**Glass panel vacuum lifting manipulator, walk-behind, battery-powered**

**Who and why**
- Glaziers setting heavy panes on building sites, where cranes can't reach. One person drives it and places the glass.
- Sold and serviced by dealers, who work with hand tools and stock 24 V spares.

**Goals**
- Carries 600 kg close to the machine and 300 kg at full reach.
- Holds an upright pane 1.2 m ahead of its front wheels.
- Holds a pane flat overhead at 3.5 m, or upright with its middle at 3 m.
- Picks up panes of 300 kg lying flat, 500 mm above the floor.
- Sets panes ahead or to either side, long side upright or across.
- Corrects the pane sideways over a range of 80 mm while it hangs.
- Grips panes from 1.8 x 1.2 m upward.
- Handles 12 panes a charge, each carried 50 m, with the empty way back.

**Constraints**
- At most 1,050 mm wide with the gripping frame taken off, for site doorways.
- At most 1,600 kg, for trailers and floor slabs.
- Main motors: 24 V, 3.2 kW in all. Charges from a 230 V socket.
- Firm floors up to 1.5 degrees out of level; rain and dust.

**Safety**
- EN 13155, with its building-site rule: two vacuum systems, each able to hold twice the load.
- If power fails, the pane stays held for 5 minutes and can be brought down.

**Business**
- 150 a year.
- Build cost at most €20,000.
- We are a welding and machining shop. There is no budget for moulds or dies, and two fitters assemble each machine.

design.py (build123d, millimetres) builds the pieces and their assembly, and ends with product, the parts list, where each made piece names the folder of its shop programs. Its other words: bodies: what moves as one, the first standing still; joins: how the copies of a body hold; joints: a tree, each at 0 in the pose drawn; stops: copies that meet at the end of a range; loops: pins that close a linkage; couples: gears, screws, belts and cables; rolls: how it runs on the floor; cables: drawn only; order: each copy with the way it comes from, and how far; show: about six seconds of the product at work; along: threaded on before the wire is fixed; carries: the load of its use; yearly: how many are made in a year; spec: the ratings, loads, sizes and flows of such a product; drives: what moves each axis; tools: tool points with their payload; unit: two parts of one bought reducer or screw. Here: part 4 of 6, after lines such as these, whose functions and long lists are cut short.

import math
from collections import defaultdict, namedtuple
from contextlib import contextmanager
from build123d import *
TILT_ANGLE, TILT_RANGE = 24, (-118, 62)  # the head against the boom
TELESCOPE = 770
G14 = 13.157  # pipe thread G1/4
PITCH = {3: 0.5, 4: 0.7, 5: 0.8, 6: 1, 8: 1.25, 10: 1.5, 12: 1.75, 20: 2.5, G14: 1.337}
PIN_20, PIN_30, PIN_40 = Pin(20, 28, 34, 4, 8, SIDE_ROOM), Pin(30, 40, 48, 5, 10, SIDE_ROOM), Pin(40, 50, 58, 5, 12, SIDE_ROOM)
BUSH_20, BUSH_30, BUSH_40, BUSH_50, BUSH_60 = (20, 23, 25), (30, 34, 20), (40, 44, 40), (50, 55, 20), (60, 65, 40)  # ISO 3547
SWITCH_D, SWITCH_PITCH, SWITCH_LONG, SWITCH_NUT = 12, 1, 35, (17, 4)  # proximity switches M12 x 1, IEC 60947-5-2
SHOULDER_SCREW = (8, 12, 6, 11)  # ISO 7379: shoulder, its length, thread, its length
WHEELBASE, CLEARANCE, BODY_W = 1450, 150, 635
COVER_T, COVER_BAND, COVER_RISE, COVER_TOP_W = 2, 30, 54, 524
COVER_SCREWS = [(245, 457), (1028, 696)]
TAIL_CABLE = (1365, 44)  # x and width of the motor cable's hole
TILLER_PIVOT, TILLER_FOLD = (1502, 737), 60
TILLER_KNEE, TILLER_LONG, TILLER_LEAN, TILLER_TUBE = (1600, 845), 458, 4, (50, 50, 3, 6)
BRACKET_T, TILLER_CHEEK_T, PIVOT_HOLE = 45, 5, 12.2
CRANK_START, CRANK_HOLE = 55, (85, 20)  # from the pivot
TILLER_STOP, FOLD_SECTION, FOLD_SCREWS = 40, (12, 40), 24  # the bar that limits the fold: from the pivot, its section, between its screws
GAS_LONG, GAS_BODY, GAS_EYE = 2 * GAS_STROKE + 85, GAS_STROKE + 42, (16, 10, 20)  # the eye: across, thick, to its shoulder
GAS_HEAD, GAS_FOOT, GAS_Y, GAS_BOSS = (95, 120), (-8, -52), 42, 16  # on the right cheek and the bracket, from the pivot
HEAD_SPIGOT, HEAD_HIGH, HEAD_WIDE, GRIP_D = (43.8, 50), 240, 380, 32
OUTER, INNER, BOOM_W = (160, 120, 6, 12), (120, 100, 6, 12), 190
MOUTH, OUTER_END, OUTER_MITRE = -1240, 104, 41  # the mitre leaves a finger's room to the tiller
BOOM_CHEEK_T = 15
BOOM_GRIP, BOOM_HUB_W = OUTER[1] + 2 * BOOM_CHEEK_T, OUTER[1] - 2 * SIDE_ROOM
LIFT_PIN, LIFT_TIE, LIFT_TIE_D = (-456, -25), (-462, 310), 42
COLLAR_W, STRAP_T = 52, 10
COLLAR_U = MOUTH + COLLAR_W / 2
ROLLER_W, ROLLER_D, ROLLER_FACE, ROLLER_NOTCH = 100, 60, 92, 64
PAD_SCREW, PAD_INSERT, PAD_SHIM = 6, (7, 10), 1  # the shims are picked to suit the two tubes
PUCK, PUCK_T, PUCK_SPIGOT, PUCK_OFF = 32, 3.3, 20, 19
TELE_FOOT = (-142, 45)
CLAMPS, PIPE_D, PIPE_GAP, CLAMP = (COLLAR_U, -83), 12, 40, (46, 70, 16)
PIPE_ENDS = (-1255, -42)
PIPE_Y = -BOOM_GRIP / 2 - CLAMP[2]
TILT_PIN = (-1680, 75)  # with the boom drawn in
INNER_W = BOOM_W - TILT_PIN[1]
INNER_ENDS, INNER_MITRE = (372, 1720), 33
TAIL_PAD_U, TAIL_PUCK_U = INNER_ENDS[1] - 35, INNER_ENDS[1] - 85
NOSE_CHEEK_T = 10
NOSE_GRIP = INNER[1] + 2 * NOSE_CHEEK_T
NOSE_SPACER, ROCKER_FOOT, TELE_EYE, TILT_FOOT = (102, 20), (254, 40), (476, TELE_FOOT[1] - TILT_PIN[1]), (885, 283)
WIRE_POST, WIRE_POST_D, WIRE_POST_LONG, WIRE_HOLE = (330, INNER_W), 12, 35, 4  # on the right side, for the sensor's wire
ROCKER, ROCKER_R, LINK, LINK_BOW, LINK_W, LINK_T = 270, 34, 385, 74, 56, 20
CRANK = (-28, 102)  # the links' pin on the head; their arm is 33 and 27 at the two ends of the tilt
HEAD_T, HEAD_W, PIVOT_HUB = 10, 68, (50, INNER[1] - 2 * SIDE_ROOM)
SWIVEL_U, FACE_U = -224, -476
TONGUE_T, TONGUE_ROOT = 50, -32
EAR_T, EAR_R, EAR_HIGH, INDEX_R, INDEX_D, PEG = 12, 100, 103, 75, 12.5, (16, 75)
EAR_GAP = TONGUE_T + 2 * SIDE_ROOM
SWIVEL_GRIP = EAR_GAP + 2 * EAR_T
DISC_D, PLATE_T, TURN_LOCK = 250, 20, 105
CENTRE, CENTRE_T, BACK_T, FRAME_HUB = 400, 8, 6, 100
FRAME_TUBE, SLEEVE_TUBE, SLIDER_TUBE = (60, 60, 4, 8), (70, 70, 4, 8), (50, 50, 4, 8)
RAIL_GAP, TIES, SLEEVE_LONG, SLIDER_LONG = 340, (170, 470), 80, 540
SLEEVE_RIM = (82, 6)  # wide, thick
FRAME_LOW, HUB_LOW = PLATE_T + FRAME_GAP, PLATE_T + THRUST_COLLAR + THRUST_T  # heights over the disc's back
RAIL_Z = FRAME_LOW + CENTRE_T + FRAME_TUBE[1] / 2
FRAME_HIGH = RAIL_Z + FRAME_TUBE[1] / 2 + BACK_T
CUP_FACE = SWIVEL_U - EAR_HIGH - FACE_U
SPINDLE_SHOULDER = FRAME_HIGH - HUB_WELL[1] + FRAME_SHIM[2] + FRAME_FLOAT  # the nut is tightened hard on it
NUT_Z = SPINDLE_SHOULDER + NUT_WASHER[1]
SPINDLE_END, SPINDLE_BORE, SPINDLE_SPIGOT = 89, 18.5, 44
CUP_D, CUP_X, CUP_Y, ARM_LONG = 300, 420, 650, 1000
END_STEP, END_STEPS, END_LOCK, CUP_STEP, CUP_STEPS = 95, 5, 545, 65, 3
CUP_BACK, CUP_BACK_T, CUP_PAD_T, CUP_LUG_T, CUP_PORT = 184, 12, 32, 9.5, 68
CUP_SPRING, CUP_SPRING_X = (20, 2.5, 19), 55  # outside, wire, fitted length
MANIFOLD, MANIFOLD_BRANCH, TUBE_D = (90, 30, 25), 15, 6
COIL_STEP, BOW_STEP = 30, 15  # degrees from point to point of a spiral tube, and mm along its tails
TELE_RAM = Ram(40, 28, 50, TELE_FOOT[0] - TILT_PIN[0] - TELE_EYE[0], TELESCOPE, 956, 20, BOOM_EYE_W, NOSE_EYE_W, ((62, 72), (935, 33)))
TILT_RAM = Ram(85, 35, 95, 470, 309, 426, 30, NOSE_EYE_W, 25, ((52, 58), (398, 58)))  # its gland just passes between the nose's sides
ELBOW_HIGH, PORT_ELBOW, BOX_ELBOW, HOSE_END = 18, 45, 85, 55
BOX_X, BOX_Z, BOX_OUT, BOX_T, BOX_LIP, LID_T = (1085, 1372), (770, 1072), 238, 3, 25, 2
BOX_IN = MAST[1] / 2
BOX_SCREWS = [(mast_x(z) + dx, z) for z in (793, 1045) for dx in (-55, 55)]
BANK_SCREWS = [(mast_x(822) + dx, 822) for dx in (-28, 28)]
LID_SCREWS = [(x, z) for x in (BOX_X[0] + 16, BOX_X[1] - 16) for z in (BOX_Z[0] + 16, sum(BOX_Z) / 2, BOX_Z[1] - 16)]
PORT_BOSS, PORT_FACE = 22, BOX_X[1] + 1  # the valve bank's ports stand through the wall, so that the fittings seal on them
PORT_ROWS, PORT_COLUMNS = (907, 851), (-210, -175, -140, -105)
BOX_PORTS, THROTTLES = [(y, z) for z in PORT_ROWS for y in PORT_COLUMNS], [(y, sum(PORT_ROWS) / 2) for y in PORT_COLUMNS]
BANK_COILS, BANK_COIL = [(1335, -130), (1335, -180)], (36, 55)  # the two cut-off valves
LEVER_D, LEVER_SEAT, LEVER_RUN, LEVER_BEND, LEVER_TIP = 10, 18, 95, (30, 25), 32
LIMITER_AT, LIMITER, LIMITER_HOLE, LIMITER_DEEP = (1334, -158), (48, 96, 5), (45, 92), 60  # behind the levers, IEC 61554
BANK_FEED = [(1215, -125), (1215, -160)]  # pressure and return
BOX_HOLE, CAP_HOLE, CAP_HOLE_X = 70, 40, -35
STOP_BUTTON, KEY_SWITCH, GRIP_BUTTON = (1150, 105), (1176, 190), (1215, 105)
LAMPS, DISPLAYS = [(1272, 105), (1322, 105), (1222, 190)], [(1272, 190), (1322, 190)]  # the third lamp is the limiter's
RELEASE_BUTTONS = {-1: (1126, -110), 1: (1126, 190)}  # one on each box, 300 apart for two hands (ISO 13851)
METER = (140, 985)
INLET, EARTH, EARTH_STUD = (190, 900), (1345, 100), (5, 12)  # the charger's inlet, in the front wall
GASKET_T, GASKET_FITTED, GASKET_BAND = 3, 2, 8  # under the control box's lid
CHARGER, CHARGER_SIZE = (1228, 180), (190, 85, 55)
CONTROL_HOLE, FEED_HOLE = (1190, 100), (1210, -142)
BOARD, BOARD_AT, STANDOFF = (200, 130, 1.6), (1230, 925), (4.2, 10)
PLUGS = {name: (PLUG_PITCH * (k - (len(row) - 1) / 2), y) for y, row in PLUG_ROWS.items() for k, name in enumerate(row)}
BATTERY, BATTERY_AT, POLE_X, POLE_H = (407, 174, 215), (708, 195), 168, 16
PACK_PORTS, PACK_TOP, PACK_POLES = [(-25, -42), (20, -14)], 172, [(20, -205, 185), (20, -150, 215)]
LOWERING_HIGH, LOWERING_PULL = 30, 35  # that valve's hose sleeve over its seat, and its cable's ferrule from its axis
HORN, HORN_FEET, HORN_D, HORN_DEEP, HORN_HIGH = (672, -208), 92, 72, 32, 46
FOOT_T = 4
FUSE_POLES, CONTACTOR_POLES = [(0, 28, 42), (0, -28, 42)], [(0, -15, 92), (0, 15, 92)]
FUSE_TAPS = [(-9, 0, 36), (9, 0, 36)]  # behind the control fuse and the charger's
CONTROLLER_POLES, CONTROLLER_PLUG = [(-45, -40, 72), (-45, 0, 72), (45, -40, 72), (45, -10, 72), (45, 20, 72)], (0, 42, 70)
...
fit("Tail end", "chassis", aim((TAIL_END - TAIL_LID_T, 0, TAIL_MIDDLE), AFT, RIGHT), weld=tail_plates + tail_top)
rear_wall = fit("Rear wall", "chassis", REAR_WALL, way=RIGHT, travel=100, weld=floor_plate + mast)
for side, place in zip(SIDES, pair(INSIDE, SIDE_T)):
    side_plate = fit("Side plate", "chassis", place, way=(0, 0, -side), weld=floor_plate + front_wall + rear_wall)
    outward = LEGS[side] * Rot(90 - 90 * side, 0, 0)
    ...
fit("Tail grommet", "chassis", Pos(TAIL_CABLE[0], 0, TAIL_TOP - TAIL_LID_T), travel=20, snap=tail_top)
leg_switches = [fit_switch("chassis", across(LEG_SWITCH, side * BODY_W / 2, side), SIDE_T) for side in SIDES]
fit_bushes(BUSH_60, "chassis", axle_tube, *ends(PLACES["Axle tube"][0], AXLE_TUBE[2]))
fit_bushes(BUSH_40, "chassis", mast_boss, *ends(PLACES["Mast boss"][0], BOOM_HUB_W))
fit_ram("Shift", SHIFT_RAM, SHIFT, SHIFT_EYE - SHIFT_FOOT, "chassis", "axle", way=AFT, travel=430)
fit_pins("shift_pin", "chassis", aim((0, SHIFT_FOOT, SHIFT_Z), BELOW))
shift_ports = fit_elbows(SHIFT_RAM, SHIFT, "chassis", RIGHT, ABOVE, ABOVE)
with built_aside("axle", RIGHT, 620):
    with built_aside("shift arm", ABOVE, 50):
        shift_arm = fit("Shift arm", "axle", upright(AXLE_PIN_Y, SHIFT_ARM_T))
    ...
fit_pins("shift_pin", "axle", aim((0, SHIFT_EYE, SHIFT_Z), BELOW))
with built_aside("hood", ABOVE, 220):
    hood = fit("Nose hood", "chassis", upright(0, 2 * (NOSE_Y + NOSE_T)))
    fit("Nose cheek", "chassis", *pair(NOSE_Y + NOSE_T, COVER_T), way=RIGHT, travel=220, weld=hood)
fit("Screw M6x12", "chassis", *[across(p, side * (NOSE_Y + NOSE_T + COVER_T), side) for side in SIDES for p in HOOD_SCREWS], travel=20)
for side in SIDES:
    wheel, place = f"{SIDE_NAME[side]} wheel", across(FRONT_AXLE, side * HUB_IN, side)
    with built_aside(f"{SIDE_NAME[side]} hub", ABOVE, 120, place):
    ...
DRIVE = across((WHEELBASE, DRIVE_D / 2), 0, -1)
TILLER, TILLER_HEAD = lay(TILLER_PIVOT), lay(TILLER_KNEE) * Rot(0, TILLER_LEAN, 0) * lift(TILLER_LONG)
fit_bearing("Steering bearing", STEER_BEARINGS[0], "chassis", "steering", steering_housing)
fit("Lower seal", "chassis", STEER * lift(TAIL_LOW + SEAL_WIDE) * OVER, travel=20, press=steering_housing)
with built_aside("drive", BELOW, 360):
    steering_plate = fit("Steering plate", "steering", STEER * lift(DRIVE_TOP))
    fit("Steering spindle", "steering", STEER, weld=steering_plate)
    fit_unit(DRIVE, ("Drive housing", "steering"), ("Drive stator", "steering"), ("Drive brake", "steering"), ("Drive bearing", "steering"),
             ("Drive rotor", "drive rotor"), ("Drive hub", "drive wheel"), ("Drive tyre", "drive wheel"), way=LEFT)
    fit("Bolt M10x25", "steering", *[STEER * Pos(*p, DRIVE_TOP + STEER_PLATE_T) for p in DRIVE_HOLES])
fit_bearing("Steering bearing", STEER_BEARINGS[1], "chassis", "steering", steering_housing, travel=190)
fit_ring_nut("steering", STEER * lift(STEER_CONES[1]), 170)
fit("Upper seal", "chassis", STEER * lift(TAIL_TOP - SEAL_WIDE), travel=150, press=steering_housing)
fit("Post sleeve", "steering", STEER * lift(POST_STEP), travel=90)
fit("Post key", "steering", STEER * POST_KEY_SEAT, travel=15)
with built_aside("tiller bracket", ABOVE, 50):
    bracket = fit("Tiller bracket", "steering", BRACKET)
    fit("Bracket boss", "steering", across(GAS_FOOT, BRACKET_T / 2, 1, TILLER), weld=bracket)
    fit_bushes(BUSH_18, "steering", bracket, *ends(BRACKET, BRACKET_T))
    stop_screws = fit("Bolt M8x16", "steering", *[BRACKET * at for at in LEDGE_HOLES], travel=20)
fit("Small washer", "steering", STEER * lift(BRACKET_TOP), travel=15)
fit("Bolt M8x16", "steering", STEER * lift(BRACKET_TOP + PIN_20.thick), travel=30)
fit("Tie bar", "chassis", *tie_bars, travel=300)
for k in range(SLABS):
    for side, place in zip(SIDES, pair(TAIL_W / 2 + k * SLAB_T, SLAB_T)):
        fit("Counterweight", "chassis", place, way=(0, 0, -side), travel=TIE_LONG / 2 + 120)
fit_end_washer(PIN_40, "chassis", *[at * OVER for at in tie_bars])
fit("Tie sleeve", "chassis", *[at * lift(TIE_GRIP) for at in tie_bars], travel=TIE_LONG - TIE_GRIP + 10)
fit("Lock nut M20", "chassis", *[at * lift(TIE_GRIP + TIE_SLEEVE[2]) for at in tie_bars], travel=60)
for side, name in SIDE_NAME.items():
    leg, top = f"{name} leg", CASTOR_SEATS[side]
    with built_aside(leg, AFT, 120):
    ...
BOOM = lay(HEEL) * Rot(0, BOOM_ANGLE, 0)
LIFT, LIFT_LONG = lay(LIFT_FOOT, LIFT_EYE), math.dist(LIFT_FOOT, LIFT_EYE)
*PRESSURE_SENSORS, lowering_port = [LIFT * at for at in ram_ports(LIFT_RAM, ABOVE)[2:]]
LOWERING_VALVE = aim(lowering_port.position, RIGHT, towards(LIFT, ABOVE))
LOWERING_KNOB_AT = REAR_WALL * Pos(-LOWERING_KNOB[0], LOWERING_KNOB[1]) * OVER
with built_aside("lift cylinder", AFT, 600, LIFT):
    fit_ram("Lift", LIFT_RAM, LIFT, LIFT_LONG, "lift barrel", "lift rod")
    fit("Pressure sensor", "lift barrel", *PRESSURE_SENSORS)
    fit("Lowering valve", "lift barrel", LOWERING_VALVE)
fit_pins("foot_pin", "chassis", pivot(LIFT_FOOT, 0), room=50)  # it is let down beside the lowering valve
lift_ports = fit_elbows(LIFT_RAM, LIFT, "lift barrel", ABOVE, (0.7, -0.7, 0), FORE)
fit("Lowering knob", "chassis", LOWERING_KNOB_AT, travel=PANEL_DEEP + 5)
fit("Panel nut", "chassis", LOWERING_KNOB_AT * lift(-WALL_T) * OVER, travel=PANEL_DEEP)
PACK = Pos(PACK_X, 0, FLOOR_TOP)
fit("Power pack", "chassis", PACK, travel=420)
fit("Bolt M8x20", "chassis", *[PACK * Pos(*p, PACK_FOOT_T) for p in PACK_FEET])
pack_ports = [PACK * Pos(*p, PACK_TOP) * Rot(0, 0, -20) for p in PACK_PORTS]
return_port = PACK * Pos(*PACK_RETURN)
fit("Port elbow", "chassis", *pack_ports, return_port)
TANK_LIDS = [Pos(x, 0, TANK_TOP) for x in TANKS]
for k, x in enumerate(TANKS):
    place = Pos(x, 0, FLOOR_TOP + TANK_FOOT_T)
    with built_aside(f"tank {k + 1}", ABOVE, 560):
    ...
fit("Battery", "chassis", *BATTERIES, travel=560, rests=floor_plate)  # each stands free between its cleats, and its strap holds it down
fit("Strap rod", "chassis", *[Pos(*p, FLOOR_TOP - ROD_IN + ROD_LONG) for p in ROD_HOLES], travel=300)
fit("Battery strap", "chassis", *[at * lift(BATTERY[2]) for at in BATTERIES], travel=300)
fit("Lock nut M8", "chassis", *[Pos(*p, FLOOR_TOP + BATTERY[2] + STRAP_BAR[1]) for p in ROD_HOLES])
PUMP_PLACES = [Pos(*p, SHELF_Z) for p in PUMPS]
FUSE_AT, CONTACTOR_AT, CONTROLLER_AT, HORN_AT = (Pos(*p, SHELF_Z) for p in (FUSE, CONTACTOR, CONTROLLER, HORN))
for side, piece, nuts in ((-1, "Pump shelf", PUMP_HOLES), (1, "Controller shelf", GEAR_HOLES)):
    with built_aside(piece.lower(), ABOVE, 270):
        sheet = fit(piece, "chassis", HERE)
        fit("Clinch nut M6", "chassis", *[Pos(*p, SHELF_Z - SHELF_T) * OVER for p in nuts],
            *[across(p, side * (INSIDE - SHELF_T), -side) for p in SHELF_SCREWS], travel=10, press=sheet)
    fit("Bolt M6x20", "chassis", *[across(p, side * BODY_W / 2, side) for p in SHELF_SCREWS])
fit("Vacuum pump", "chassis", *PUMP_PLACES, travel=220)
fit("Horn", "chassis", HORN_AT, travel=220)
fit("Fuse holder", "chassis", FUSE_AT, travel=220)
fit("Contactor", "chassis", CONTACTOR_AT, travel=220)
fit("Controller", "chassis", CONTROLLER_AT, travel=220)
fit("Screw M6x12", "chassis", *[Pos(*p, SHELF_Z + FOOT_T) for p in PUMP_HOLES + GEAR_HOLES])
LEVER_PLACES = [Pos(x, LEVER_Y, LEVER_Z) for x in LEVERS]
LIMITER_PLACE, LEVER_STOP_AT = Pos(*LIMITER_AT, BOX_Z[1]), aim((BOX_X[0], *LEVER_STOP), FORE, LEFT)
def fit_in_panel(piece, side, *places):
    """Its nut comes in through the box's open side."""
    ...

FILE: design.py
with built_aside("valve box", LEFT, 60):
    valve_box = fit("Valve box", "chassis", HERE)
    fit("Clinch nut M5", "chassis", *[across(p, BOX_T - BOX_OUT, 1) for p in LID_SCREWS], travel=10, press=valve_box)
    valve_top = fit("Valve box top", "chassis", lift(BOX_Z[1] - BOX_T), weld=valve_box)
    valve_floor = fit("Valve box floor", "chassis", lift(BOX_Z[0]), way=BELOW, weld=valve_box)
    fit("Box grommet", "chassis", Pos(*FEED_HOLE, BOX_Z[0]), way=BELOW, travel=15, snap=valve_floor)
fit("Bolt M8x16", "chassis", *[across(p, -BOX_IN - BOX_T, -1) for p in BOX_SCREWS])
fit_unit(HERE, ("Valve bank", "chassis"), *[("Valve rocker", f"lever {k + 1}", at) for k, at in enumerate(LEVER_PLACES)],
         path=[[-28, 0, 0], [0, -200, 0]])
fit("Bolt M8x25", "chassis", *[across(p, -BOX_IN - BOX_T - BANK_FOOT_T, -1) for p in BANK_SCREWS])
box_ports = [aim((PORT_FACE, y, z), AFT, ABOVE if z == PORT_ROWS[0] else BELOW) for y, z in BOX_PORTS]
fit("Box elbow", "chassis", *box_ports)
throttle_ports = [aim((PORT_FACE, y, z), AFT) for y, z in THROTTLES]
fit("Throttle", "chassis", *throttle_ports)
fit_in_panel("Release button", -1, Pos(*RELEASE_BUTTONS[-1], BOX_Z[1]))
fit_in_panel("Stop button", -1, LEVER_STOP_AT)
fit("Load limiter", "chassis", LIMITER_PLACE, travel=LIMITER_DEEP + 10, snap=valve_top)
feed_ports = [aim((x, y, BANK_LOW), BELOW) for x, y in BANK_FEED]
fit("Hose stud", "chassis", *feed_ports, travel=90)
for k, at in enumerate(LEVER_PLACES):
    stem = at * lift(LEVER_SEAT) * Rot(0, 0, -90)
    fit("Valve lever", f"lever {k + 1}", stem)
    fit("Lever knob", f"lever {k + 1}", stem * Pos(LEVER_END[0], 0, LEVER_END[1]) * Rot(0, LEVER_BEND[0], 0), travel=20)

BOARD_PLACE = across(BOARD_AT, BOX_IN + STANDOFF[1], 1)
PANEL = {"Stop button": [STOP_BUTTON], "Alarm lamp": LAMPS, "Key switch": [KEY_SWITCH], "Release button": [RELEASE_BUTTONS[1]],
         "Grip button": [GRIP_BUTTON]}
INLET_AT = aim((BOX_X[0], *INLET), FORE)
METER_AT, CHARGER_AT = aim((BOX_X[1], *METER), AFT), Pos(*CHARGER, BOX_Z[0] + BOX_T) * Rot(0, 0, 90)
with built_aside("control box", RIGHT, 60):
    control_box = fit("Control box", "chassis", HERE)
    fit("Clinch nut M5", "chassis", *[across(p, BOX_OUT - BOX_T, -1) for p in LID_SCREWS], travel=10, press=control_box)
    control_panel = fit("Control panel", "chassis", lift(BOX_Z[1] - BOX_T), weld=control_box)
    control_floor = fit("Control box floor", "chassis", lift(BOX_Z[0]), way=BELOW, weld=control_box)
    fit("Box grommet", "chassis", Pos(*CONTROL_HOLE, BOX_Z[0]), way=BELOW, travel=15, snap=control_floor)
    fit("Clinch nut M6", "chassis", *[Pos(*p, BOX_Z[0]) * OVER for p in CHARGER_HOLES], travel=10, press=control_floor)
    fit("Earth stud", "chassis", Pos(*EARTH, BOX_Z[0]), way=BELOW, travel=15, press=control_floor)
    fit("Standoff", "chassis", *[across(p, BOX_IN, 1) for p in BOARD_POSTS], way=BELOW, press=control_box)
fit("Bolt M8x16", "chassis", *[across(p, BOX_IN + BOX_T, 1) for p in BOX_SCREWS])
fit("Vacuum board", "chassis", BOARD_PLACE, travel=200)
fit("Screw M3x6", "chassis", *[across(p, BOX_IN + STANDOFF[1] + BOARD[2], 1) for p in BOARD_POSTS])
for piece, points in PANEL.items():
    fit_in_panel(piece, 1, *[Pos(*p, BOX_Z[1]) for p in points])
fit_in_panel("Mains inlet", 1, INLET_AT)
fit("Vacuum display", "chassis", *[Pos(*p, BOX_Z[1]) for p in DISPLAYS], snap=control_panel)
fit("Battery meter", "chassis", METER_AT, travel=60, snap=control_box)
fit("Lock nut M5", "chassis", Pos(*EARTH, BOX_Z[0] + BOX_T), travel=15)
fit("Charger", "chassis", CHARGER_AT, way=AFT, travel=120)
fit("Screw M6x12", "chassis", *[CHARGER_AT * Pos(0, side * CHARGER_FEET / 2, FOOT_T) for side in SIDES])
fit("Lid gasket", "chassis", upright(BOX_OUT + GASKET_T / 2, GASKET_T), way=BELOW)
for side, seat in zip(SIDES, (BOX_OUT, BOX_OUT + GASKET_FITTED)):
    fit("Box lid", "chassis", upright(side * (seat + LID_T / 2), LID_T), way=(0, 0, -side))
    fit("Screw M5x10", "chassis", *[across(p, side * (seat + LID_T), side) for p in LID_SCREWS])

# ---------------------------------------------------------------- boom
NOSE = BOOM * Pos(TILT_PIN[0] - TELESCOPE, 0, TILT_PIN[1])
TELE = BOOM * lay(TELE_FOOT) * Rot(0, 180, 0)
ROLLER = across((COLLAR_U, ROLLER_W), -ROLLER_LONG / 2, 1, BOOM)
HEEL_PIVOT, LIFT_PIVOT = pivot((0, 0), 90, BOOM), pivot(LIFT_PIN, 90, BOOM)
BOOM_PIVOTS = [pivot((COLLAR_U, ROLLER_W), 90, BOOM), pivot(TELE_FOOT, 0, BOOM)]
NOSE_PIVOTS = [pivot((0, 0), 0, NOSE), pivot(ROCKER_FOOT, 0, NOSE), pivot(TILT_FOOT, 180, NOSE)]
NOSE_CAP = NOSE * lay((INNER_ENDS[0], INNER_W)) * Rot(0, INNER_MITRE, 0) * aim((0, 0, 0), FORE, ABOVE)
BOOM_SENSOR_AT, WIRE_POST_AT = across(HEEL_HOLES[0], BOOM_GRIP / 2, 1, BOOM), across(WIRE_POST, NOSE_GRIP / 2, 1, NOSE)
PIPES = [BOOM_W + side * PIPE_GAP / 2 for side in SIDES]
with built_aside("boom", ABOVE, 300, BOOM):
    outer_boom = fit("Outer boom", "boom", BOOM * aim((0, 0, BOOM_W), AFT, ABOVE))
    boom_cap = fit("Boom cap", "boom",
                   BOOM * lay((OUTER_END, BOOM_W)) * Rot(0, -OUTER_MITRE, 0) * aim((0, 0, 0), AFT, ABOVE), weld=outer_boom)
    heel_plates = fit("Heel plate", "boom", *pair(OUTER[1] / 2, BOOM_CHEEK_T, BOOM), way=LEFT, travel=120, weld=outer_boom)
    lift_plates = fit("Lift plate", "boom", *pair(OUTER[1] / 2, BOOM_CHEEK_T, BOOM), way=LEFT, travel=260, weld=outer_boom)
    fit("Lift tie", "boom", across(LIFT_TIE, -OUTER[1] / 2, 1, BOOM), way=LEFT, travel=70, weld=lift_plates)
    ears = fit("Collar ear", "boom", *pair(OUTER[1] / 2, BOOM_CHEEK_T, BOOM), way=FORE, travel=70, weld=outer_boom)
    fit("Collar strap", "boom", BOOM * lay((COLLAR_U, OUTER_HIGH)), weld=outer_boom + ears)
    for pin, cheeks, at in zip(("heel_pin", "lift_pin", "boom_pin", "boom_pin"), (heel_plates, lift_plates, ears, heel_plates),
                               (HEEL_PIVOT, LIFT_PIVOT, *BOOM_PIVOTS)):
        fit_keepers(pin, "boom", cheeks[1], at)
    fit("Cap grommet", "boom", PLACES["Boom cap"][0] * Pos(CAP_HOLE_X, 0), travel=15, snap=boom_cap)
    fit_side_pads("boom", outer_boom,
                  [across((COLLAR_U, BOOM_W - PUCK_OFF), side * (OUTER[1] / 2 - OUTER[2]), -side, BOOM) for side in SIDES])
    with built_aside("inner boom", FORE, 600, BOOM):
        inner_boom = fit("Inner boom", "nose", NOSE * aim((0, 0, INNER_W), AFT, ABOVE))
        nose_sides = fit("Nose side", "nose", *pair(INNER[1] / 2, NOSE_CHEEK_T, NOSE), way=FORE, travel=250, weld=inner_boom)
        nose_cap = fit("Nose cap", "nose", NOSE_CAP, travel=150, weld=inner_boom + nose_sides)
        fit_keepers("nose_pin", "nose", nose_sides[1], *NOSE_PIVOTS)
        fit("Wire post", "nose", WIRE_POST_AT, weld=nose_sides[1:])
        fit("Nose grommet", "nose", NOSE_CAP, travel=15, snap=nose_cap)
        tail_pads = [NOSE * lay((TAIL_PAD_U, INNER_W)) * Rot(angle, 0, 0) * lift(INNER[0] / 2) for angle in (0, 180)]
        fit("Pad shim", "nose", *tail_pads)
        for name, at in zip(("upper", "lower"), tail_pads):
            with built_aside(f"{name} tail pad", ABOVE, 50, at):
                tail_pad = fit("Tail pad", "nose", at * lift(PAD_SHIM))
                fit("Pad sleeve", "nose", *[at * Pos(0, y, PAD_SHIM) for y in PAD_HOLES], way=BELOW, travel=15, press=tail_pad)
            fit("Sunk screw M6x20", "nose", *[at * Pos(0, y, PAD_SHIM + PAD_SLEEVE_LONG) for y in PAD_HOLES])
        fit_side_pads("nose", inner_boom, [across((TAIL_PUCK_U, INNER_W + PUCK_OFF), side * INNER[1] / 2, side, NOSE) for side in SIDES])
    mouth = BOOM * lay((COLLAR_U, OUTER_HIGH - OUTER[2])) * OVER
    fit("Pad shim", "boom", mouth, way=FORE, travel=70)
    with built_aside("mouth pad", FORE, 70, BOOM):
        mouth_pad = fit("Mouth pad", "boom", mouth * lift(PAD_SHIM))
        fit("Pad insert", "boom", *[mouth * Pos(0, y, PAD_SHIM) * OVER for y in PAD_HOLES], travel=15, press=mouth_pad)
    fit("Sunk screw M6x25", "boom", *[BOOM * Pos(COLLAR_U, y, OUTER_HIGH + STRAP_T) for y in PAD_HOLES])
    with built_aside("roller", BELOW, 70, BOOM):
        roller = fit("Boom roller", "roller", ROLLER)
        fit_bushes(BUSH_20, "roller", roller, *ends(ROLLER, ROLLER_LONG))
    fit_shims(PIN_20.d, "boom", ROLLER_LONG, pivot((COLLAR_U, ROLLER_W), -90, BOOM))
    fit_ram("Telescope", TELE_RAM, TELE, TELE_RAM.closed + TELESCOPE, "boom", "nose", travel=200)
    fit_pins("boom_pin", "boom", *BOOM_PIVOTS)
    fit_pins("eye_pin", "nose", across(TELE_EYE, 0, -1, NOSE))
    tele_ports = fit_elbows(TELE_RAM, TELE, "boom", LEFT, (-0.7, 0, -0.7), FORE)
    clamps = [across((u, BOOM_W), -BOOM_GRIP / 2, -1, BOOM) for u in CLAMPS]
    fit("Clamp half", "boom", *clamps)
    pipe_ends = []
    for k, w in enumerate(PIPES):
        place = BOOM * aim((PIPE_ENDS[0], PIPE_Y, w), AFT, ABOVE)
        pipe_ends.append([end * OVER for end in ends(place, PIPE_LONG)])
        with built_aside(f"pipe {k + 1}", LEFT, 50):
            pipe = fit("Oil pipe", "boom", place)
            fit("Pipe union", "boom", *pipe_ends[k], crimp=pipe)  # a nut drives a cutting ring into the pipe
    fit("Clamp half", "boom", *[at * lift(2 * CLAMP[2]) * OVER for at in clamps], way=BELOW, clamp=["Oil pipe-1", "Oil pipe-2"])
    fit("Bolt M8x45", "boom", *[at * lift(2 * CLAMP[2]) for at in clamps])
    fit("Boom sensor", "boom", BOOM_SENSOR_AT)
    fit("Bolt M8x20", "boom", *[across(p, BOOM_GRIP / 2 + SENSOR_FOOT, 1, BOOM) for p in HEEL_HOLES])
fit_shims(PIN_40.d, "boom", BOOM_HUB_W, pivot((0, 0), 0, BOOM))
fit_pins("heel_pin", "boom", HEEL_PIVOT)
fit_pins("lift_pin", "boom", LIFT_PIVOT)

# ---------------------------------------------------------------- head and tilt linkage
HEAD = NOSE * Rot(0, TILT_ANGLE, 0)
CRANK_PIN = side_view(Rot(0, TILT_ANGLE, 0), CRANK)
SPAN = math.dist(ROCKER_FOOT, CRANK_PIN)
KNEE_PIN = polar(ROCKER, heading(ROCKER_FOOT, CRANK_PIN) - math.degrees(math.acos((ROCKER**2 + SPAN**2 - LINK**2) / (2 * ROCKER * SPAN))),
                 ROCKER_FOOT)
TILT, TILT_LONG = NOSE * lay(TILT_FOOT, KNEE_PIN), math.dist(TILT_FOOT, KNEE_PIN)
CRANK_PIVOT, KNEE_PIVOT = pivot(CRANK_PIN, heading(CRANK_PIN, (0, 0)), NOSE), pivot(KNEE_PIN, heading(KNEE_PIN, ROCKER_FOOT), NOSE)
SWIVEL = HEAD * Pos(SWIVEL_U, 0, 0)
SWIVEL_PIVOT = SWIVEL * aim((0, 0, 0), BELOW, FORE)
SWIVEL_LOCK = SWIVEL * Pos(INDEX_R, 0, -SWIVEL_GRIP / 2 - 2 - PLATE_T)


def fit_hub(body, point, plates):
    place = across(point, -PIVOT_HUB[1] / 2, 1, NOSE)
    return fit("Pivot hub", body, place, travel=110, weld=plates), *ends(place, PIVOT_HUB[1])


with built_aside("head", ABOVE, 400, NOSE):
    tongue = fit("Tongue", "head", HEAD * lift(-TONGUE_T / 2))
    head_cheeks = fit("Head cheek", "head", *pair(HEAD_W / 2, HEAD_T, HEAD), way=AFT, travel=200, weld=tongue)
    fit_keepers("link_pin", "head", head_cheeks[1], CRANK_PIVOT)
    fit("Lock bridge", "head", SWIVEL_LOCK, way=BELOW, weld=head_cheeks)
    fit_bushes(BUSH_30, "head", *fit_hub("head", (0, 0), head_cheeks))
    fit_bushes(BUSH_30, "head", tongue, *ends(SWIVEL * lift(-TONGUE_T / 2), TONGUE_T))
    fit("Link spacer", "head", across(CRANK_PIN, -LINK_SPACER / 2, 1, NOSE), way=LEFT, travel=150)
    link_places = pair(LINK_SPACER / 2, LINK_T, NOSE * lay(CRANK_PIN, KNEE_PIN))
    for name, place, face in zip(SIDE_NAME.values(), link_places, (lift(LINK_T) * OVER, HERE)):
        with built_aside(f"{name} link", ABOVE, 150, NOSE):
            link = fit("Curved link", f"{name} link", place)
            fit_bushes(BUSH_30, f"{name} link", link, *[place * Pos(x, 0) * face for x in (0, LINK)])
    fit_pins("link_pin", "head", CRANK_PIVOT)
    with built_aside("rocker", AFT, 150, NOSE):
        rockers = fit("Rocker", "rocker", *pair(HEAD_W / 2, HEAD_T, NOSE * lay(ROCKER_FOOT, KNEE_PIN)))
        fit_keepers("link_pin", "rocker", rockers[1], KNEE_PIVOT)
        fit_bushes(BUSH_30, "rocker", *fit_hub("rocker", ROCKER_FOOT, rockers))
    fit_ram("Tilt", TILT_RAM, TILT, TILT_LONG, "tilt barrel", "tilt rod", way=FORE, travel=100)
    fit_pins("link_pin", "rocker", KNEE_PIVOT)
fit_shims(PIN_30.d, "nose", PIVOT_HUB[1], pivot((0, 0), -90, NOSE), pivot(ROCKER_FOOT, -90, NOSE))
fit_pins("nose_pin", "nose", *NOSE_PIVOTS)
fit_pins("eye_pin", "nose", across(NOSE_SPACER, 0, -1, NOSE))
tilt_ports = fit_elbows(TILT_RAM, TILT, "tilt barrel", BELOW, (0.75, -0.65, 0), (0.75, -0.65, 0))

# ---------------------------------------------------------------- clevis, frame and cups
FRAME = SWIVEL * Pos(-EAR_HIGH, 0, 0) * Rot(0, -90, 0)
RAILS = FRAME * lift(RAIL_Z)
TURN_LOCK_AT = FRAME * Pos(TURN_LOCK, 0, 0) * OVER
HALVES = {side: FRAME * Rot(0, 0, 90 - 90 * side) for side in SIDES}
MANIFOLDS = {side: HALVES[side] * Pos(0, TIES[1], RAIL_Z - FRAME_TUBE[1] / 2) * OVER for side in SIDES}
END_LOCKS = {(side, rail): RAILS * aim((rail * STUB_ROOT, side * END_LOCK, 0), (rail, 0, 0), RIGHT) for side in SIDES for rail in SIDES}
SLEEVE_DROP = (SLEEVE_TUBE[0] - FRAME_TUBE[0]) / 2 - SLEEVE_TUBE[2]  # it lies on the arm
CUP_VALVE = aim((0, CUP_PORT, CUP_SEAT), BELOW, RIGHT)
RAIL_NAME, CUPS, COCKS = {-1: "lower", 1: "upper"}, {}, []


def fit_cup(body, side, row):
    """Each cup rocks on its bolt against two springs; the end cups have their valves toward the frame's middle."""
    place = CUPS[side, row] = RAILS * Pos(side * CUP_X, row * CUP_Y, 0) * Rot(0, 0, 180 if (row or side) > 0 else 0)
    fit("Cup spring", body, *[place * Pos(end * CUP_SPRING_X, 0, FRAME_TUBE[1] / 2) for end in SIDES])
    fit_unit(place, ("Cup bracket", body), ("Cup pad", body), travel=70)
    fit("Bolt M10x100", body, across((0, 0), CUP_JAW + CUP_LUG_T, 1, place), travel=105)
    fit("Lock nut M10", body, across((0, 0), -CUP_JAW - CUP_LUG_T, -1, place), travel=25)
    COCKS.append((body, place * CUP_VALVE))
    fit_unit(place * CUP_VALVE, ("Cup valve", body), ("Valve handle", f"cock {len(COCKS)}"), travel=20)

with built_aside("frame", ABOVE, 220, FRAME):
    centre_plate = fit("Centre plate", "frame", FRAME * lift(FRAME_LOW))
    frame_hub = fit("Frame hub", "frame", FRAME * lift(HUB_LOW), travel=90, weld=centre_plate)
    rails = fit("Rail", "frame", *[RAILS * aim((side * RAIL_GAP / 2, 0, 0), RIGHT, AFT) for side in SIDES], way=LEFT, weld=centre_plate)
    for piece, y in zip(("Inner tie", "Outer tie"), TIES):
        fit(piece, "frame", *[HALVES[side] * aim((0, y, RAIL_Z), AFT, BELOW) for side in SIDES], way=FORE, travel=70, weld=rails)
    for side, rail in zip(SIDES, rails):
        place = RAILS * aim((0, 0, 0), (side, 0, 0), ABOVE)
        middle_arm = fit("Middle arm", "frame", place, weld=[rail])
        fit("Arm plug", "frame", place * lift(ARM_LONG / 2), press=middle_arm)
    fit("Back plate", "frame", FRAME * lift(FRAME_HIGH - BACK_T), weld=rails + frame_hub)
    fit_bushes(BUSH_50, "frame", frame_hub, *ends(FRAME * lift(HUB_LOW), WELL_FLOOR))
    with built_aside("clevis", BELOW, 110, FRAME):
        disc = fit("Clevis disc", "clevis", FRAME)
        fit("Frame spindle", "clevis", FRAME, weld=disc)
        ear_places = [SWIVEL * lift(z) * Rot(0, 0, 90) for z in (-SWIVEL_GRIP / 2, EAR_GAP / 2)]
        ears = fit("Clevis ear", "clevis", *ear_places, way=LEFT, weld=disc)
        fit("Clevis peg", "clevis", *[ear_places[0] * Pos(*p) for p in PEGS], travel=90, weld=ears)
        fit_keepers("swivel_pin", "clevis", ears[1], SWIVEL_PIVOT)
        fit("Thrust washer", "clevis", FRAME * lift(THRUST_Z), travel=110)
    fit("Shim ring 50", "frame", FRAME * lift(HUB_LOW + WELL_FLOOR))
    fit("Nut washer", "clevis", FRAME * lift(SPINDLE_SHOULDER))
    fit_ring_nut("clevis", FRAME * lift(NUT_Z), 50)
    fit_unit(FRAME * lift(SPINDLE_END), ("Union stem", "clevis"), ("Union ring", "frame"))
    fit("Bolt M6x12", "frame", FRAME * Pos(UNION_STAY, 0, FRAME_HIGH + UNION_STAY_T))
    fit_unit(TURN_LOCK_AT, ("Plunger body", "clevis"), ("Plunger pin", "rotation lock"))
    for side, name in SIDE_NAME.items():
        fit("Manifold", "frame", MANIFOLDS[side])
        fit("Screw M4x30", "frame", *[MANIFOLDS[side] * Pos(*p, MANIFOLD[2]) for p in MANIFOLD_SCREWS])
        fit_cup("frame", side, 0)
        with built_aside(f"{name} end", (0, side, 0), SLIDER_LONG + 20, FRAME):
            arm = RAILS * aim((0, side * CUP_Y, 0), AFT, ABOVE)
            end_arm = fit("End arm", f"{name} end", arm)
            for rail in SIDES:
                place = RAILS * aim((rail * RAIL_GAP / 2, side * CUP_Y, SLEEVE_DROP), (rail, 0, 0), ABOVE)
                sleeve = fit("Arm sleeve", f"{name} end", place, travel=400, weld=end_arm)
                for z in (-SLEEVE_LONG / 2, SLEEVE_LONG / 2 - SLEEVE_RIM[1]):
                    fit("Sleeve rim", f"{name} end", place * lift(z), travel=400, weld=sleeve)
                fit("Slider", f"{name} end", RAILS * aim((rail * RAIL_GAP / 2, 0, 0), (0, side, 0), AFT), way=BELOW, weld=sleeve)
            fit("Arm plug", f"{name} end", *[arm * flip * lift(ARM_LONG / 2) for flip in (HERE, OVER)], press=end_arm)
            for rail in SIDES:
                fit_cup(f"{name} end", rail, side)
        for rail in SIDES:
            fit("End lock pin", f"{name} {RAIL_NAME[rail]} lock", END_LOCKS[side, rail], travel=80)
fit_shims(PIN_30.d, "clevis", TONGUE_T, SWIVEL * Rot(0, 0, 90))
fit_pins("swivel_pin", "clevis", SWIVEL_PIVOT)
fit_unit(SWIVEL_LOCK * OVER, ("Plunger body", "head"), ("Plunger pin", "swivel lock"))

# ---------------------------------------------------------------- tiller, cover, and the pane that it holds
FOLD = pivot(polar(TILLER_STOP, FOLD_BAR), FOLD_BAR, TILLER) * lift(-TILLER_TUBE[1] / 2)
GAS = TILLER * lay(GAS_HEAD, GAS_FOOT) * Pos(0, GAS_Y + SHOULDER_SCREW[1] / 2, 0)
GAS_IN = GAS_LONG - math.dist(GAS_HEAD, GAS_FOOT)
fit("Pivot sleeve", "tiller", across(TILLER_PIVOT, -TILLER_TUBE[1] / 2, 1), travel=60)
fit("Shim ring 18", "steering", *[across(TILLER_PIVOT, side * BRACKET_T / 2, side) for side in SIDES], travel=10)
with built_aside("tiller", (1, 0, 0.7), 100):
    tiller_tube = fit("Tiller tube", "tiller", TILLER_HEAD)
    crank = fit("Tiller crank", "tiller", TILLER * Rot(0, TILLER_LEAN + 2 * KNEE_MITRE, 0), way=BELOW, weld=tiller_tube)
    tiller_cheeks = fit("Tiller cheek", "tiller", *pair(TILLER_TUBE[1] / 2, TILLER_CHEEK_T, TILLER), way=FORE, travel=100,
                        weld=tiller_tube + crank)
    fit("Cheek boss", "tiller", across(GAS_HEAD, TILLER_HALF, 1, TILLER), weld=tiller_cheeks[1:])
    with built_aside("fold bar", FORE, 110, FOLD):
        fit("Fold bar", "tiller", FOLD)
        tiller_switch = fit_switch("tiller", FOLD * FOLD_SWITCH, FOLD_SECTION[0])
    fit("Screw M6x16", "tiller", *[across(p, side * TILLER_HALF, side, TILLER) for side in SIDES for p in FOLD_HOLES])
    fit_unit(TILLER_HEAD, ("Tiller head", "tiller"), ("Tiller lid", "tiller"), ("Horn button", "tiller"),
             ("Belly button", "tiller", lift(HEAD_HIGH)),
             *[("Side button", "tiller", Pos(0, side * SIDE_BUTTON_Y, HEAD_HIGH)) for side in SIDES],
             *[("Thumb wheel", "tiller", across((0, THUMB_Z), side * THUMB_Y, side)) for side in SIDES], travel=60)
    fit("Screw M6x16", "tiller", *[across((0, HEAD_SCREW_Z), side * TILLER_TUBE[1] / 2, side, TILLER_HEAD) for side in SIDES])
fit("Bolt M12x80", "tiller", across(TILLER_PIVOT, -TILLER_HALF, -1), travel=100)
fit("Lock nut M12", "tiller", across(TILLER_PIVOT, TILLER_HALF, 1))
fit_unit(GAS, ("Gas spring tube", "gas tube"), ("Gas spring rod", "gas rod", Pos(-GAS_IN, 0, 0)), way=RIGHT)
for body, point in (("tiller", GAS_HEAD), ("steering", GAS_FOOT)):
    fit("Shoulder screw", body, across(point, GAS_Y, 1, TILLER), travel=30)
with built_aside("cover", ABOVE, 0, path=[[-20, 0, 60], [-420, 0, 0], [0, -800, 0]]):
    cover_top = fit("Cover top", "chassis", HERE)
    for (side, name), place in zip(SIDE_NAME.items(), pair(BODY_W / 2, COVER_T)):
        strip_on = fit(f"{name.title()} chamfer", "chassis", chamfer_place(side), weld=cover_top)
        fit("Cover band", "chassis", place, way=(0, 0, -side), weld=strip_on)
fit("Screw M6x12", "chassis", *[across(p, side * (BODY_W / 2 + COVER_T), side) for side in SIDES for p in COVER_SCREWS])
pane = fit_unit(FRAME * lift(CUP_FACE), ("Pane", "frame"), ("Pane edge", "frame"))


# ================================================================ hoses, tubes and cables
CABLES = []


def via(body, frame, *points):
    return [[body, spot(frame, p)] for p in points]


def port(body, place, point=(0, 0, 0), way=ABOVE):
    return [[body, spot(place, point), towards(place, Vector(way).normalized())]]


def run(d, finish, start, *ways):
    """From one port to another; a port's way points out of it."""
    (body, point, way), = ways[-1]
    CABLES.append({"d": d, "finish": finish, "through": start + sum(ways[:-1], []) + [[body, point, [-c + 0 for c in way]]]})


def hose(*ways):
    run(14, "black rubber", *ways)


def bow(start, end):
    """The free bend of a tube between two points whose ways are given."""
    a, b, reach = Vector(start[1]), Vector(end[1]), 0.4 * math.dist(start[1], end[1])
    arc = Edge.make_bezier(a, a + Vector(start[2]) * reach, b - Vector(end[2]) * reach, b)
    steps = round(arc.length / BOW_STEP)
    return [[(start if 2 * k < steps else end)[0], spot(HERE, arc @ (k / steps))] for k in range(1, steps)]


def air_line(*ways):
    """Polyurethane tube, bent no tighter than three diameters."""
    run(TUBE_D, "white plastic", *ways)
    through = CABLES[-1]["through"]
    for k in range(len(through) - 1, 0, -1):
        if len(through[k - 1]) == len(through[k]) == 3:
            through[k:k] = bow(through[k - 1], through[k])


def elbow(body, place, reach=PORT_ELBOW):
    return port(body, place, (reach, 0, ELBOW_HIGH), AFT)


def sleeve(body, place):
    return port(body, place, (0, 0, HOSE_END))


def inside(*points):
    return via("chassis", HERE, *points)


def terminal(place, point, way=ABOVE):
    return port("chassis", place, point, way)


def coil(body, frame, start, end, first, last, radius=20, pitch=34):
    """A spiral round the line from start to end. Its tails leave along the wind, at the angles first and last."""
    along = Vector(end) - Vector(start)
    steps = (360 * round(along.length / pitch) + last - first) // COIL_STEP
    line, rise = frame * aim(start, along, along.cross(Vector(ABOVE))), along.length / steps
    turns = [line * Rot(0, 0, first + COIL_STEP * k) * Pos(radius, 0, rise * k) for k in range(steps + 1)]
    wind = (0, radius * math.radians(COIL_STEP), rise)
    return port(body, turns[0], way=wind) + [[body, spot(at)] for at in turns[1:-1]] + port(body, turns[-1], way=wind)


def to_cup(body, rail, row):
    return port(body, CUPS[rail, row] * CUP_VALVE, (0, 0, VALVE_LONG))


# Oil: the upper four ports go round the heel to the telescope and tilt cylinders, the lower four to lift and side shift.
# The four loops at the heel lie inside the ring that the tiller sweeps, and are long enough for the boom right down
bank = [elbow("chassis", place, BOX_ELBOW) for place in box_ports]
hose(bank[0], inside((1392, -196, 1060), (1398, -150, 1115)), via("boom", BOOM, (145, -116, 70), (120, -120, 140), (20, -120, 155)),
     via("boom", BOOM, (-90, -120, 128)), elbow("boom", tele_ports[0]))
hose(bank[1], inside((1393, -165, 1050), (1406, -122, 1100)),
     via("boom", BOOM, (175, -96, 90), (130, -101, 150), (10, -99, 138), (-110, -96, 132), (-230, -92, 125), (-330, -70, 70),
         (-420, -50, 45), (-700, -50, 45)), elbow("boom", tele_ports[1]))
hose(bank[2], inside((1396, -111, 1061), (1425, -50, 1092), (1493, -17, 1104)),
     via("boom", BOOM, (212, -33, 169), (158, -75, 205), (87, -97, 188)), sleeve("boom", pipe_ends[0][1]))
hose(bank[3], inside((1398, -73, 1065), (1440, -10, 1095), (1516, 15, 1102)),
     via("boom", BOOM, (218, -2, 191), (158, -41, 226), (92, -86, 220)), sleeve("boom", pipe_ends[1][1]))
hose(sleeve("boom", pipe_ends[0][0]),
     via("nose", NOSE, (1039, -100, 67), (859, -115, -27), (660, -120, -60), (495, -120, -7), (395, -115, 134), (401, -105, 281),
         (435, -68, 342)), elbow("tilt barrel", tilt_ports[1]))
hose(sleeve("boom", pipe_ends[1][0]),
     via("nose", NOSE, (1053, -112, 115), (962, -135, -28), (818, -145, -150), (643, -145, -126), (535, -140, 35), (604, -120, 232),
         (715, -75, 341)), elbow("tilt barrel", tilt_ports[0]))


def under_box(k):
    """The loop under the valve box and in through the rear wall's window."""
    y, window = BOX_PORTS[k][0], -235 + 18 * k
    return inside((1355, y, 695), (1288, (y + window) / 2, 655 - 4 * k), (1180, window, 676), (1058, window, 672))


hose(bank[4], under_box(0), inside((960, -200, 668), (850, -110, 660), (775, -40, 665), (782, 0, 720)),
     via("lift barrel", LIFT, (600, 0, 66)), elbow("lift barrel", lift_ports[1]))
hose(bank[5], under_box(1), inside((975, -170, 650), (890, -90, 600), (810, -72, 500), (770, -62, 425)),
     elbow("lift barrel", lift_ports[0]))
for k, (place, y) in enumerate(zip(shift_ports, (-110, -55))):
    hose(bank[6 + k], under_box(2 + k),
         inside((990, -140 + 18 * k, 630), (900, -92, 535 + 18 * k), (700, -88, 505 + 18 * k), (450, -88, 470 + 18 * k), (310, y, 420),
                (223, y, 385)), elbow("chassis", place))
for k, (stud, place) in enumerate(zip(feed_ports, pack_ports)):
    hose(sleeve("chassis", stud), inside((1195, BANK_FEED[k][1], 725), (1062, -100 - 30 * k, 695), (960, -90, 610 - 18 * k),
                                         (760, -88, 478 - 18 * k), (660, -88, 470 - 18 * k), (500, -88, 410 - 18 * k)),
         elbow("chassis", place))
# Without power the knob's cable opens the lowering valve, and the oil under the lift piston runs back to the tank
hose(port("lift barrel", LOWERING_VALVE, (PORT_ELBOW, 0, LOWERING_HIGH), AFT), inside((680, 78, 362), (520, 78, 436)),
     elbow("chassis", return_port))
run(6, "black plastic", port("lift barrel", LOWERING_VALVE, (0, LOWERING_PULL, LOWERING_HIGH), RIGHT),
    inside((835, 82, 500), (890, 98, 595)), terminal(LOWERING_KNOB_AT, (0, 0, -PANEL_DEEP), BELOW))

# Vacuum: each circuit has a pump, a tank, a way through the boom and the frame's spindle, a manifold and three cups
# that stand in a triangle round the pane's middle. A spiral behind the mast takes up the lift, one in the boom the telescope's stroke.
for k, side in enumerate(SIDES):
    lid, y = TANK_LIDS[k], 4 * side
    pump = PUMP_PLACES[1 - k]
    run(8, "clear", terminal(pump, PUMP_PORT), via("chassis", pump, (-75, 15, 152)), via("chassis", lid, (35, -75, FITTING_HIGH + 35)),
        terminal(lid, (*TANK_PORTS[0], FITTING_HIGH)))
    air_line(terminal(lid, (*TANK_PORTS[1], FITTING_HIGH)), via("chassis", lid, (70, 50, FITTING_HIGH + 35)),
             inside((860, 100 + y, 670), (1062, 105 + y, 690), (1240, 80 + y, 705), (1325, 28 + y, 735)),
             port("chassis", HERE, (1365, 30 + y, 860), (1, 0, 3)),
             coil("chassis", HERE, (1420, 55 + 6 * y, 1010), (1485, 58 + 6 * y, 1115), 120, 0),
             port("boom", BOOM, (195, 16 + 2 * y, 185), (-2, -1, 1)), port("boom", BOOM, (OUTER_END + 23, y, 164), (-1, 0, 0)),
             via("boom", BOOM, (70, y, 150), (0, y, 160), (-300, y, 180)), port("boom", BOOM, (-700, y, BOOM_W), FORE),
             coil("nose", NOSE, (1650, side * 21, INNER_W), (600, side * 21, INNER_W), 180, 0, 15, 70),
             port("nose", NOSE, (470, y, INNER_W), FORE),
             via("nose", NOSE, (369, y, INNER_W + 2), (328, y, 104), (305, y, 58), (296, y, 0), (250, 20 + y, -75), (100, 75 + y, -95)),
             via("head", HEAD, (-130, 110, -50 + y), (-250, 135, y)), via("clevis", FRAME, (y, 60, -32), (0, 12 + y, -22), (0, y, 20)),
             port("clevis", FRAME, (0, y, SPINDLE_END - UNION_THREAD[1]), BELOW))
    manifold = MANIFOLDS[side]
    air_line(port("frame", FRAME, (0, side * 27, SPINDLE_END + UNION_HIGH / 2), (0, side, 0)),
             via("frame", FRAME, (0, side * 200, FRAME_HIGH + 10), (0, side * 310, 55)),
             port("frame", manifold, (0, MANIFOLD[1] / 2, MANIFOLD[2] / 2), RIGHT))
    half, near, far = HALVES[side], f"{SIDE_NAME[side]} end", f"{SIDE_NAME[-side]} end"
    outlets = [port("frame", manifold, (way * MANIFOLD[0] / 2, 0, MANIFOLD[2] / 2), (way, 0, 0)) for way in SIDES]
    air_line(outlets[1], coil("frame", half, (112, 492, -5), (370, 570, -5), 30, 180), to_cup(near, side, side))
    air_line(outlets[0], coil("frame", half, (-110, 430, -20), (-385, 110, -5), 0, 180), to_cup("frame", -side, 0))
    air_line(port("frame", manifold, (-MANIFOLD_BRANCH, 0, MANIFOLD[2])),
             via("frame", half, (10, 440, -40), (130, 350, 0), (215, 230, 12), (215, 0, 12), (215, -230, 12)),
             port("frame", half, (160, -400, 10), (-1, -3, 0)), coil("frame", half, (130, -490, -5), (370, -570, -5), 270, 180),
             to_cup(far, side, -side))


# Current
def pole_of(side, end):
    return terminal(BATTERIES[side > 0], (end * POLE_X, 0, BATTERY[2] + POLE_H - 6), (0, -side, 0))


def lead(finish, *ways):
    run(10, f"{finish} rubber", *ways)  # 25 mm2


def loom(d, *ways):
    run(d, "black plastic", *ways)


MOTOR_GLAND = (MOTOR_BOX[0], MOTOR_BOX[1] + 5, MOTOR_BOX[2])
# under the tail the motor's leads hang in a loop, for a quarter turn of the steering each way
MOTOR_WAY = [(960, 190, 660), (1058, 170, 675), (1230, 90, 690), (1330, 15, 660), (TAIL_CABLE[0], 0, 545), (1345, 0, 430), (1290, 0, 340),
             (1262, -70, 300), (1290, -165, 295), (1365, -200, 305)]
lead("red", pole_of(-1, 1), inside((935, -60, 430), (935, 60, 430)), pole_of(1, 1))
lead("red", pole_of(1, -1), inside((560, 125, 470), (600, 200, 570)), terminal(FUSE_AT, FUSE_POLES[0]))
lead("red", terminal(FUSE_AT, FUSE_POLES[1]), inside((700, 180, 632)), terminal(CONTACTOR_AT, CONTACTOR_POLES[0]))
lead("red", terminal(CONTACTOR_AT, CONTACTOR_POLES[1]), inside((778, 215, 640)), terminal(CONTROLLER_AT, CONTROLLER_POLES[1]))
lead("red", terminal(CONTACTOR_AT, CONTACTOR_POLES[1]), inside((690, 200, 645), (520, 120, 590), (425, 0, 530), (375, -110, 480)),
     terminal(PACK, PACK_POLES[1]))
lead("black", pole_of(-1, -1), inside((490, -130, 450), (400, -190, 450)), terminal(PACK, PACK_POLES[0]))
lead("black", pole_of(-1, -1), inside((480, -110, 480), (430, 0, 500), (500, 100, 540), (700, 125, 600), (785, 150, 625)),
     terminal(CONTROLLER_AT, CONTROLLER_POLES[0]))
# U, V, W and the signals
for d, start, (dx, dy) in zip((8, 8, 8, 6), (*CONTROLLER_POLES[2:], CONTROLLER_PLUG), ((0, -9), (0, 0), (0, 9), (9, 0))):
    loom(d, terminal(CONTROLLER_AT, start), inside(*[(x + dx, y + dy, z + dx) for x, y, z in MOTOR_WAY]),
         via("steering", DRIVE, (dx - 62, 140, 140 - dy)), port("steering", DRIVE * Pos(dx, 0, -dy), MOTOR_GLAND, RIGHT))
loom(7, terminal(CONTROLLER_AT, CONTROLLER_PLUG),
     inside((930, 230, 650), (1058, 205, 680), (1260, 100, 700), (1400, 20, 715), (1480, 0, 790)),
     via("tiller", PLACES["Tiller crank"][0], (-45, 0, 75), (-20, 0, CRANK_HOLE[0] + 2), (0, 0, 130)),
     via("tiller", TILLER_HEAD, (0, 0, -400)), port("tiller", TILLER_HEAD, (0, 0, -HEAD_SPIGOT[1]), BELOW))
loom(5, terminal(CONTROLLER_AT, CONTROLLER_PLUG),
     inside((835, 225, 635), (765, 125, 600), (740, 0, 590), (720, -120, 590), (685, -190, 615)),
     terminal(HORN_AT, (0, 0, HORN_HIGH + HORN_D / 2)))
loom(4, port("tiller", tiller_switch, (0, 0, -SWITCH_LONG), BELOW), via("tiller", PLACES["Tiller crank"][0], (2, 10, 125)),
     via("tiller", TILLER_HEAD, (0, 11, -400)), port("tiller", TILLER_HEAD, (0, 11, -HEAD_SPIGOT[1]), BELOW))


# from the valve box, behind the mast, to the control box
ACROSS_WAY = [(1195, -128, 800), (1205, -128, 745), (1262, -85, 705), (1300, 0, 700), (1262, 80, 725), (1212, 92, 750), (1205, 95, 790)]
CHARGER_WAY = [(1108, 150, 815), (1135, 105, 830), (1172, 92, 772), (1140, 95, 725), (1062, 120, 680), (900, 112, 620)]


def board_plug(name):
    return terminal(BOARD_PLACE, (*PLUGS[name], BOARD[2]))

def into_box(k):
    return inside((1062, 130 + 12 * k, 695), (1150, 105 + 8 * k, 715), (CONTROL_HOLE[0] - 12 + 6 * k, CONTROL_HOLE[1], BOX_Z[0]),
                  (1190 + 8 * k, 112, 850))


loom(4, terminal(FUSE_AT, FUSE_TAPS[0]), inside((672, 190, 600), (730, 145, 630), (900, 130, 660)), into_box(0), board_plug("supply"))
loom(4, terminal(CONTROLLER_AT, CONTROLLER_POLES[0]), inside((850, 150, 630), (920, 138, 662)), into_box(0), board_plug("supply"))
loom(6, terminal(CONTROLLER_AT, CONTROLLER_PLUG), inside((920, 200, 645)), into_box(1), board_plug("drive"))
loom(5, terminal(CONTACTOR_AT, (28, 0, 40), AFT), inside((778, 180, 575), (800, 140, 630), (920, 135, 675)), into_box(2),
     board_plug("contactor"))
for dz, way, end in ((0, [(760, 140, 622), (692, 195, 600)], terminal(FUSE_AT, FUSE_TAPS[1])),
                     (6, [(835, 150, 622)], terminal(CONTROLLER_AT, CONTROLLER_POLES[0]))):
    loom(5, terminal(CHARGER_AT, (0, CHARGER_SIZE[0] / 2, 30 + dz), RIGHT), inside(*[(x, y, z + dz) for x, y, z in CHARGER_WAY], *way), end)
INLET_BACK = terminal(INLET_AT, (0, 0, -PANEL_DEEP), BELOW)
loom(8, INLET_BACK, inside((1250, 200, 870), (1345, 195, 850)), terminal(CHARGER_AT, (10, -CHARGER_SIZE[0] / 2, 35), LEFT))  # sheathed
run(3, "green plastic", INLET_BACK, inside((1250, 170, 865), (1335, 115, 835)), terminal(HERE, (*EARTH, BOX_Z[0] + EARTH_STUD[1])))
loom(4, terminal(CHARGER_AT, (-25, CHARGER_SIZE[0] / 2, 45), RIGHT), inside((1112, 135, 835), (1140, 105, 852)), board_plug("charger"))
for x, y in BANK_COILS:
    loom(4, terminal(HERE, (x, y, 920 + BANK_COIL[1])), inside((x - 20, -205, 985), (1200, -208, 940), (1185, -205, 830), *ACROSS_WAY),
         inside((1270, 105, 900)), board_plug("cut-off"))
loom(4, terminal(PLACES["Release button"][0], (0, 0, -PANEL_DEEP), BELOW), inside((1122, -115, 860), *ACROSS_WAY), board_plug("button 1"))
loom(4, terminal(LEVER_STOP_AT, (PANEL_THREAD[0] / 2 - 1, 0, 8 - PANEL_DEEP), AFT),
     inside((1125, -192, 1000), (1126, -186, 860), (1140, -168, 818), *ACROSS_WAY), board_plug("stop"))


def to_limiter(k):
    """From the valve box's floor, up between the valve bank and the lid."""
    return (inside((1188 + 3 * k, -208, 830), (1205 + 3 * k, -216, 945), (1290 + 3 * k, -224, 1005)),
            terminal(LIMITER_PLACE, (5 * k - 15, 0.3 - LIMITER_HOLE[1] / 2, 15 - LIMITER_DEEP), LEFT))


def sensor_way(k):
    """Out through the rear wall's left window and into the valve box."""
    return inside((1062, -146 - 5 * k, 703), (1160, -140 - 5 * k, 728), (1190, -138 - 5 * k, 772), (1188, -160 - 3 * k, 812))


for k, plug in enumerate(("limiter", "signals")):
    loom(6, board_plug(plug), inside((1290, 108, 900), *ACROSS_WAY[::-1], (1188, -165, 815)), *to_limiter(k))
loom(5, port("boom", BOOM_SENSOR_AT, SENSOR_GLAND, RIGHT), via("boom", BOOM, (-105, 93, 95), (-40, 92, 78), (40, 88, 70)),
     inside((1385, 85, 1090), (1385, 85, 900), (1385, 85, 780), (1345, 60, 725), *ACROSS_WAY[3::-1], (1188, -165, 815)), *to_limiter(2))
run(1, "stainless steel", port("boom", BOOM_SENSOR_AT, SENSOR_WIRE, FORE), port("nose", WIRE_POST_AT * WIRE_EYE))
bore_side, rod_side = (port("lift barrel", at, (0, 0, FITTING_HIGH)) for at in PRESSURE_SENSORS)
loom(5, bore_side, inside((935, -15, 370), (985, -40, 520), (1005, -110, 670)), sensor_way(0), *to_limiter(3))
loom(5, rod_side, via("lift barrel", LIFT, (690, 118, -20), (610, 50, -50), (530, 10, -58), (460, -5, -64)), inside((1005, -115, 688)),
     sensor_way(1), *to_limiter(4))
for k, (side, at) in enumerate(zip(SIDES, leg_switches)):
    loom(4, terminal(at, (0, 0, -SWITCH_LONG), BELOW),
         inside((410, side * 275, 218), (455, side * 270, 270), (455, side * 230, 400), (434, side * 85 - 55, 485)),
         inside((470, -112, 540 + 6 * k), (700, -105, 600 + 6 * k), (900, -112, 668 + 6 * k)), sensor_way(2 + k), *to_limiter(5 + k))
loom(5, terminal(PACK, (PACK_POLES[1][0], -110, 178), RIGHT),
     inside((400, -75, 440), (470, -105, 520), (900, -100, 640), (1062, -115, 700), (1170, -135, 735), (1188, -142, 775)),
     terminal(HERE, (1185, -142, BANK_LOW), BELOW))
for k, (pump, lid) in enumerate(zip(PUMP_PLACES, TANK_LIDS)):
    loom(5, terminal(pump, (72, 0, PUMP_LEADS[2]), AFT), via("chassis", pump, (130, 20, 55)),
         inside((985, -60, 570 + 8 * k), (990, 60, 620)), into_box(3 + k), board_plug(f"pump {k + 1}"))
    loom(4, terminal(PLACES["Vacuum switch"][k], (0, 0, FITTING_HIGH)), via("chassis", lid, (-92, 62, 36), (-40, 85, 45)),
         inside((850, 85, 680)), into_box(3 + k), board_plug(f"switch {k + 1}"))
    loom(4, terminal(PLACES["Release valve"][k], (0, -RELEASE_WIDE / 2, 30), LEFT), via("chassis", lid, (40, 80, 45)),
         inside((850, 90, 665)), into_box(3 + k), board_plug(f"valve {k + 1}"))
for piece, deep, plugs in (("Stop button", PANEL_DEEP, ["stop"]), ("Key switch", PANEL_DEEP, ["key"]),
                           ("Grip button", PANEL_DEEP, ["grip"]), ("Release button", PANEL_DEEP, ["button 2"]),
                           ("Alarm lamp", PANEL_DEEP, ["lamp 1", "lamp 2", "lamp 3"]),
                           ("Vacuum display", DISPLAY_DEEP, ["display 1", "display 2"]), ("Battery meter", METER_DEEP, ["meter"])):
    for at, plug in zip(PLACES[piece][-len(plugs):], plugs):
        loom(4, terminal(at, (0, 0, -deep), BELOW), board_plug(plug))


def made(material, finish, *names, **more):
    return {name: {"folder": name.lower().replace(" ", "_"), "material": material, "finish": finish, **more} for name in names}


def bought(what, material, finish, grams, *threads, **more):
    return {"bought": what, "material": material, "finish": finish, "grams": grams,
            **({"threads": list(threads)} if threads else {}), **more}


def thread(male, d, place, deep, pitch=None):
    """From a place, down its z."""
    return {"male": male, "d": d, "pitch": pitch or PITCH[d], "from": spot(place), "to": spot(place, (0, 0, -deep))}


def cylinder(name, ram, ports_along, barrel_grams, rod_grams):
    what = (f"double-acting hydraulic cylinder {ram.bore}/{ram.rod} x {ram.stroke}, bushed eyes for {ram.pin} mm pins, "
            "load-holding valves built in, 180 bar")
    ports = [thread(False, G14, mouth, 12) for mouth in ram_ports(ram, ports_along)]
    return {f"{name} barrel": bought(what, "steel", BLACK, barrel_grams, *ports),
            f"{name} rod": bought(what, "steel, hard chromed", "chrome", rod_grams)}


def bearing(name, number, size, cup_grams, cone_grams):
    what = f"taper roller bearing {number}, {size.bore} x {size.outside} x {size.wide}"
    return {f"{name} cup": bought(what, "bearing steel 100Cr6", "ground steel", cup_grams),
            f"{name} cone": bought(what, "bearing steel 100Cr6", "ground steel", cone_grams)}


def hinge(name, on, moves, place, axis=RIGHT, **more):
    return {"name": name, "type": "hinge", "on": on, "moves": moves, "at": spot(place), "axis": towards(place, axis), **more}


def slide(name, on, moves, place, axis, travel, **more):
    return {"name": name, "type": "slide", "on": on, "moves": moves, "at": spot(place), "axis": towards(place, axis),
            "range": list(travel), **more}


def stop(joint, at, *between):
    return {"joint": joint, "at": at, "between": list(between)}
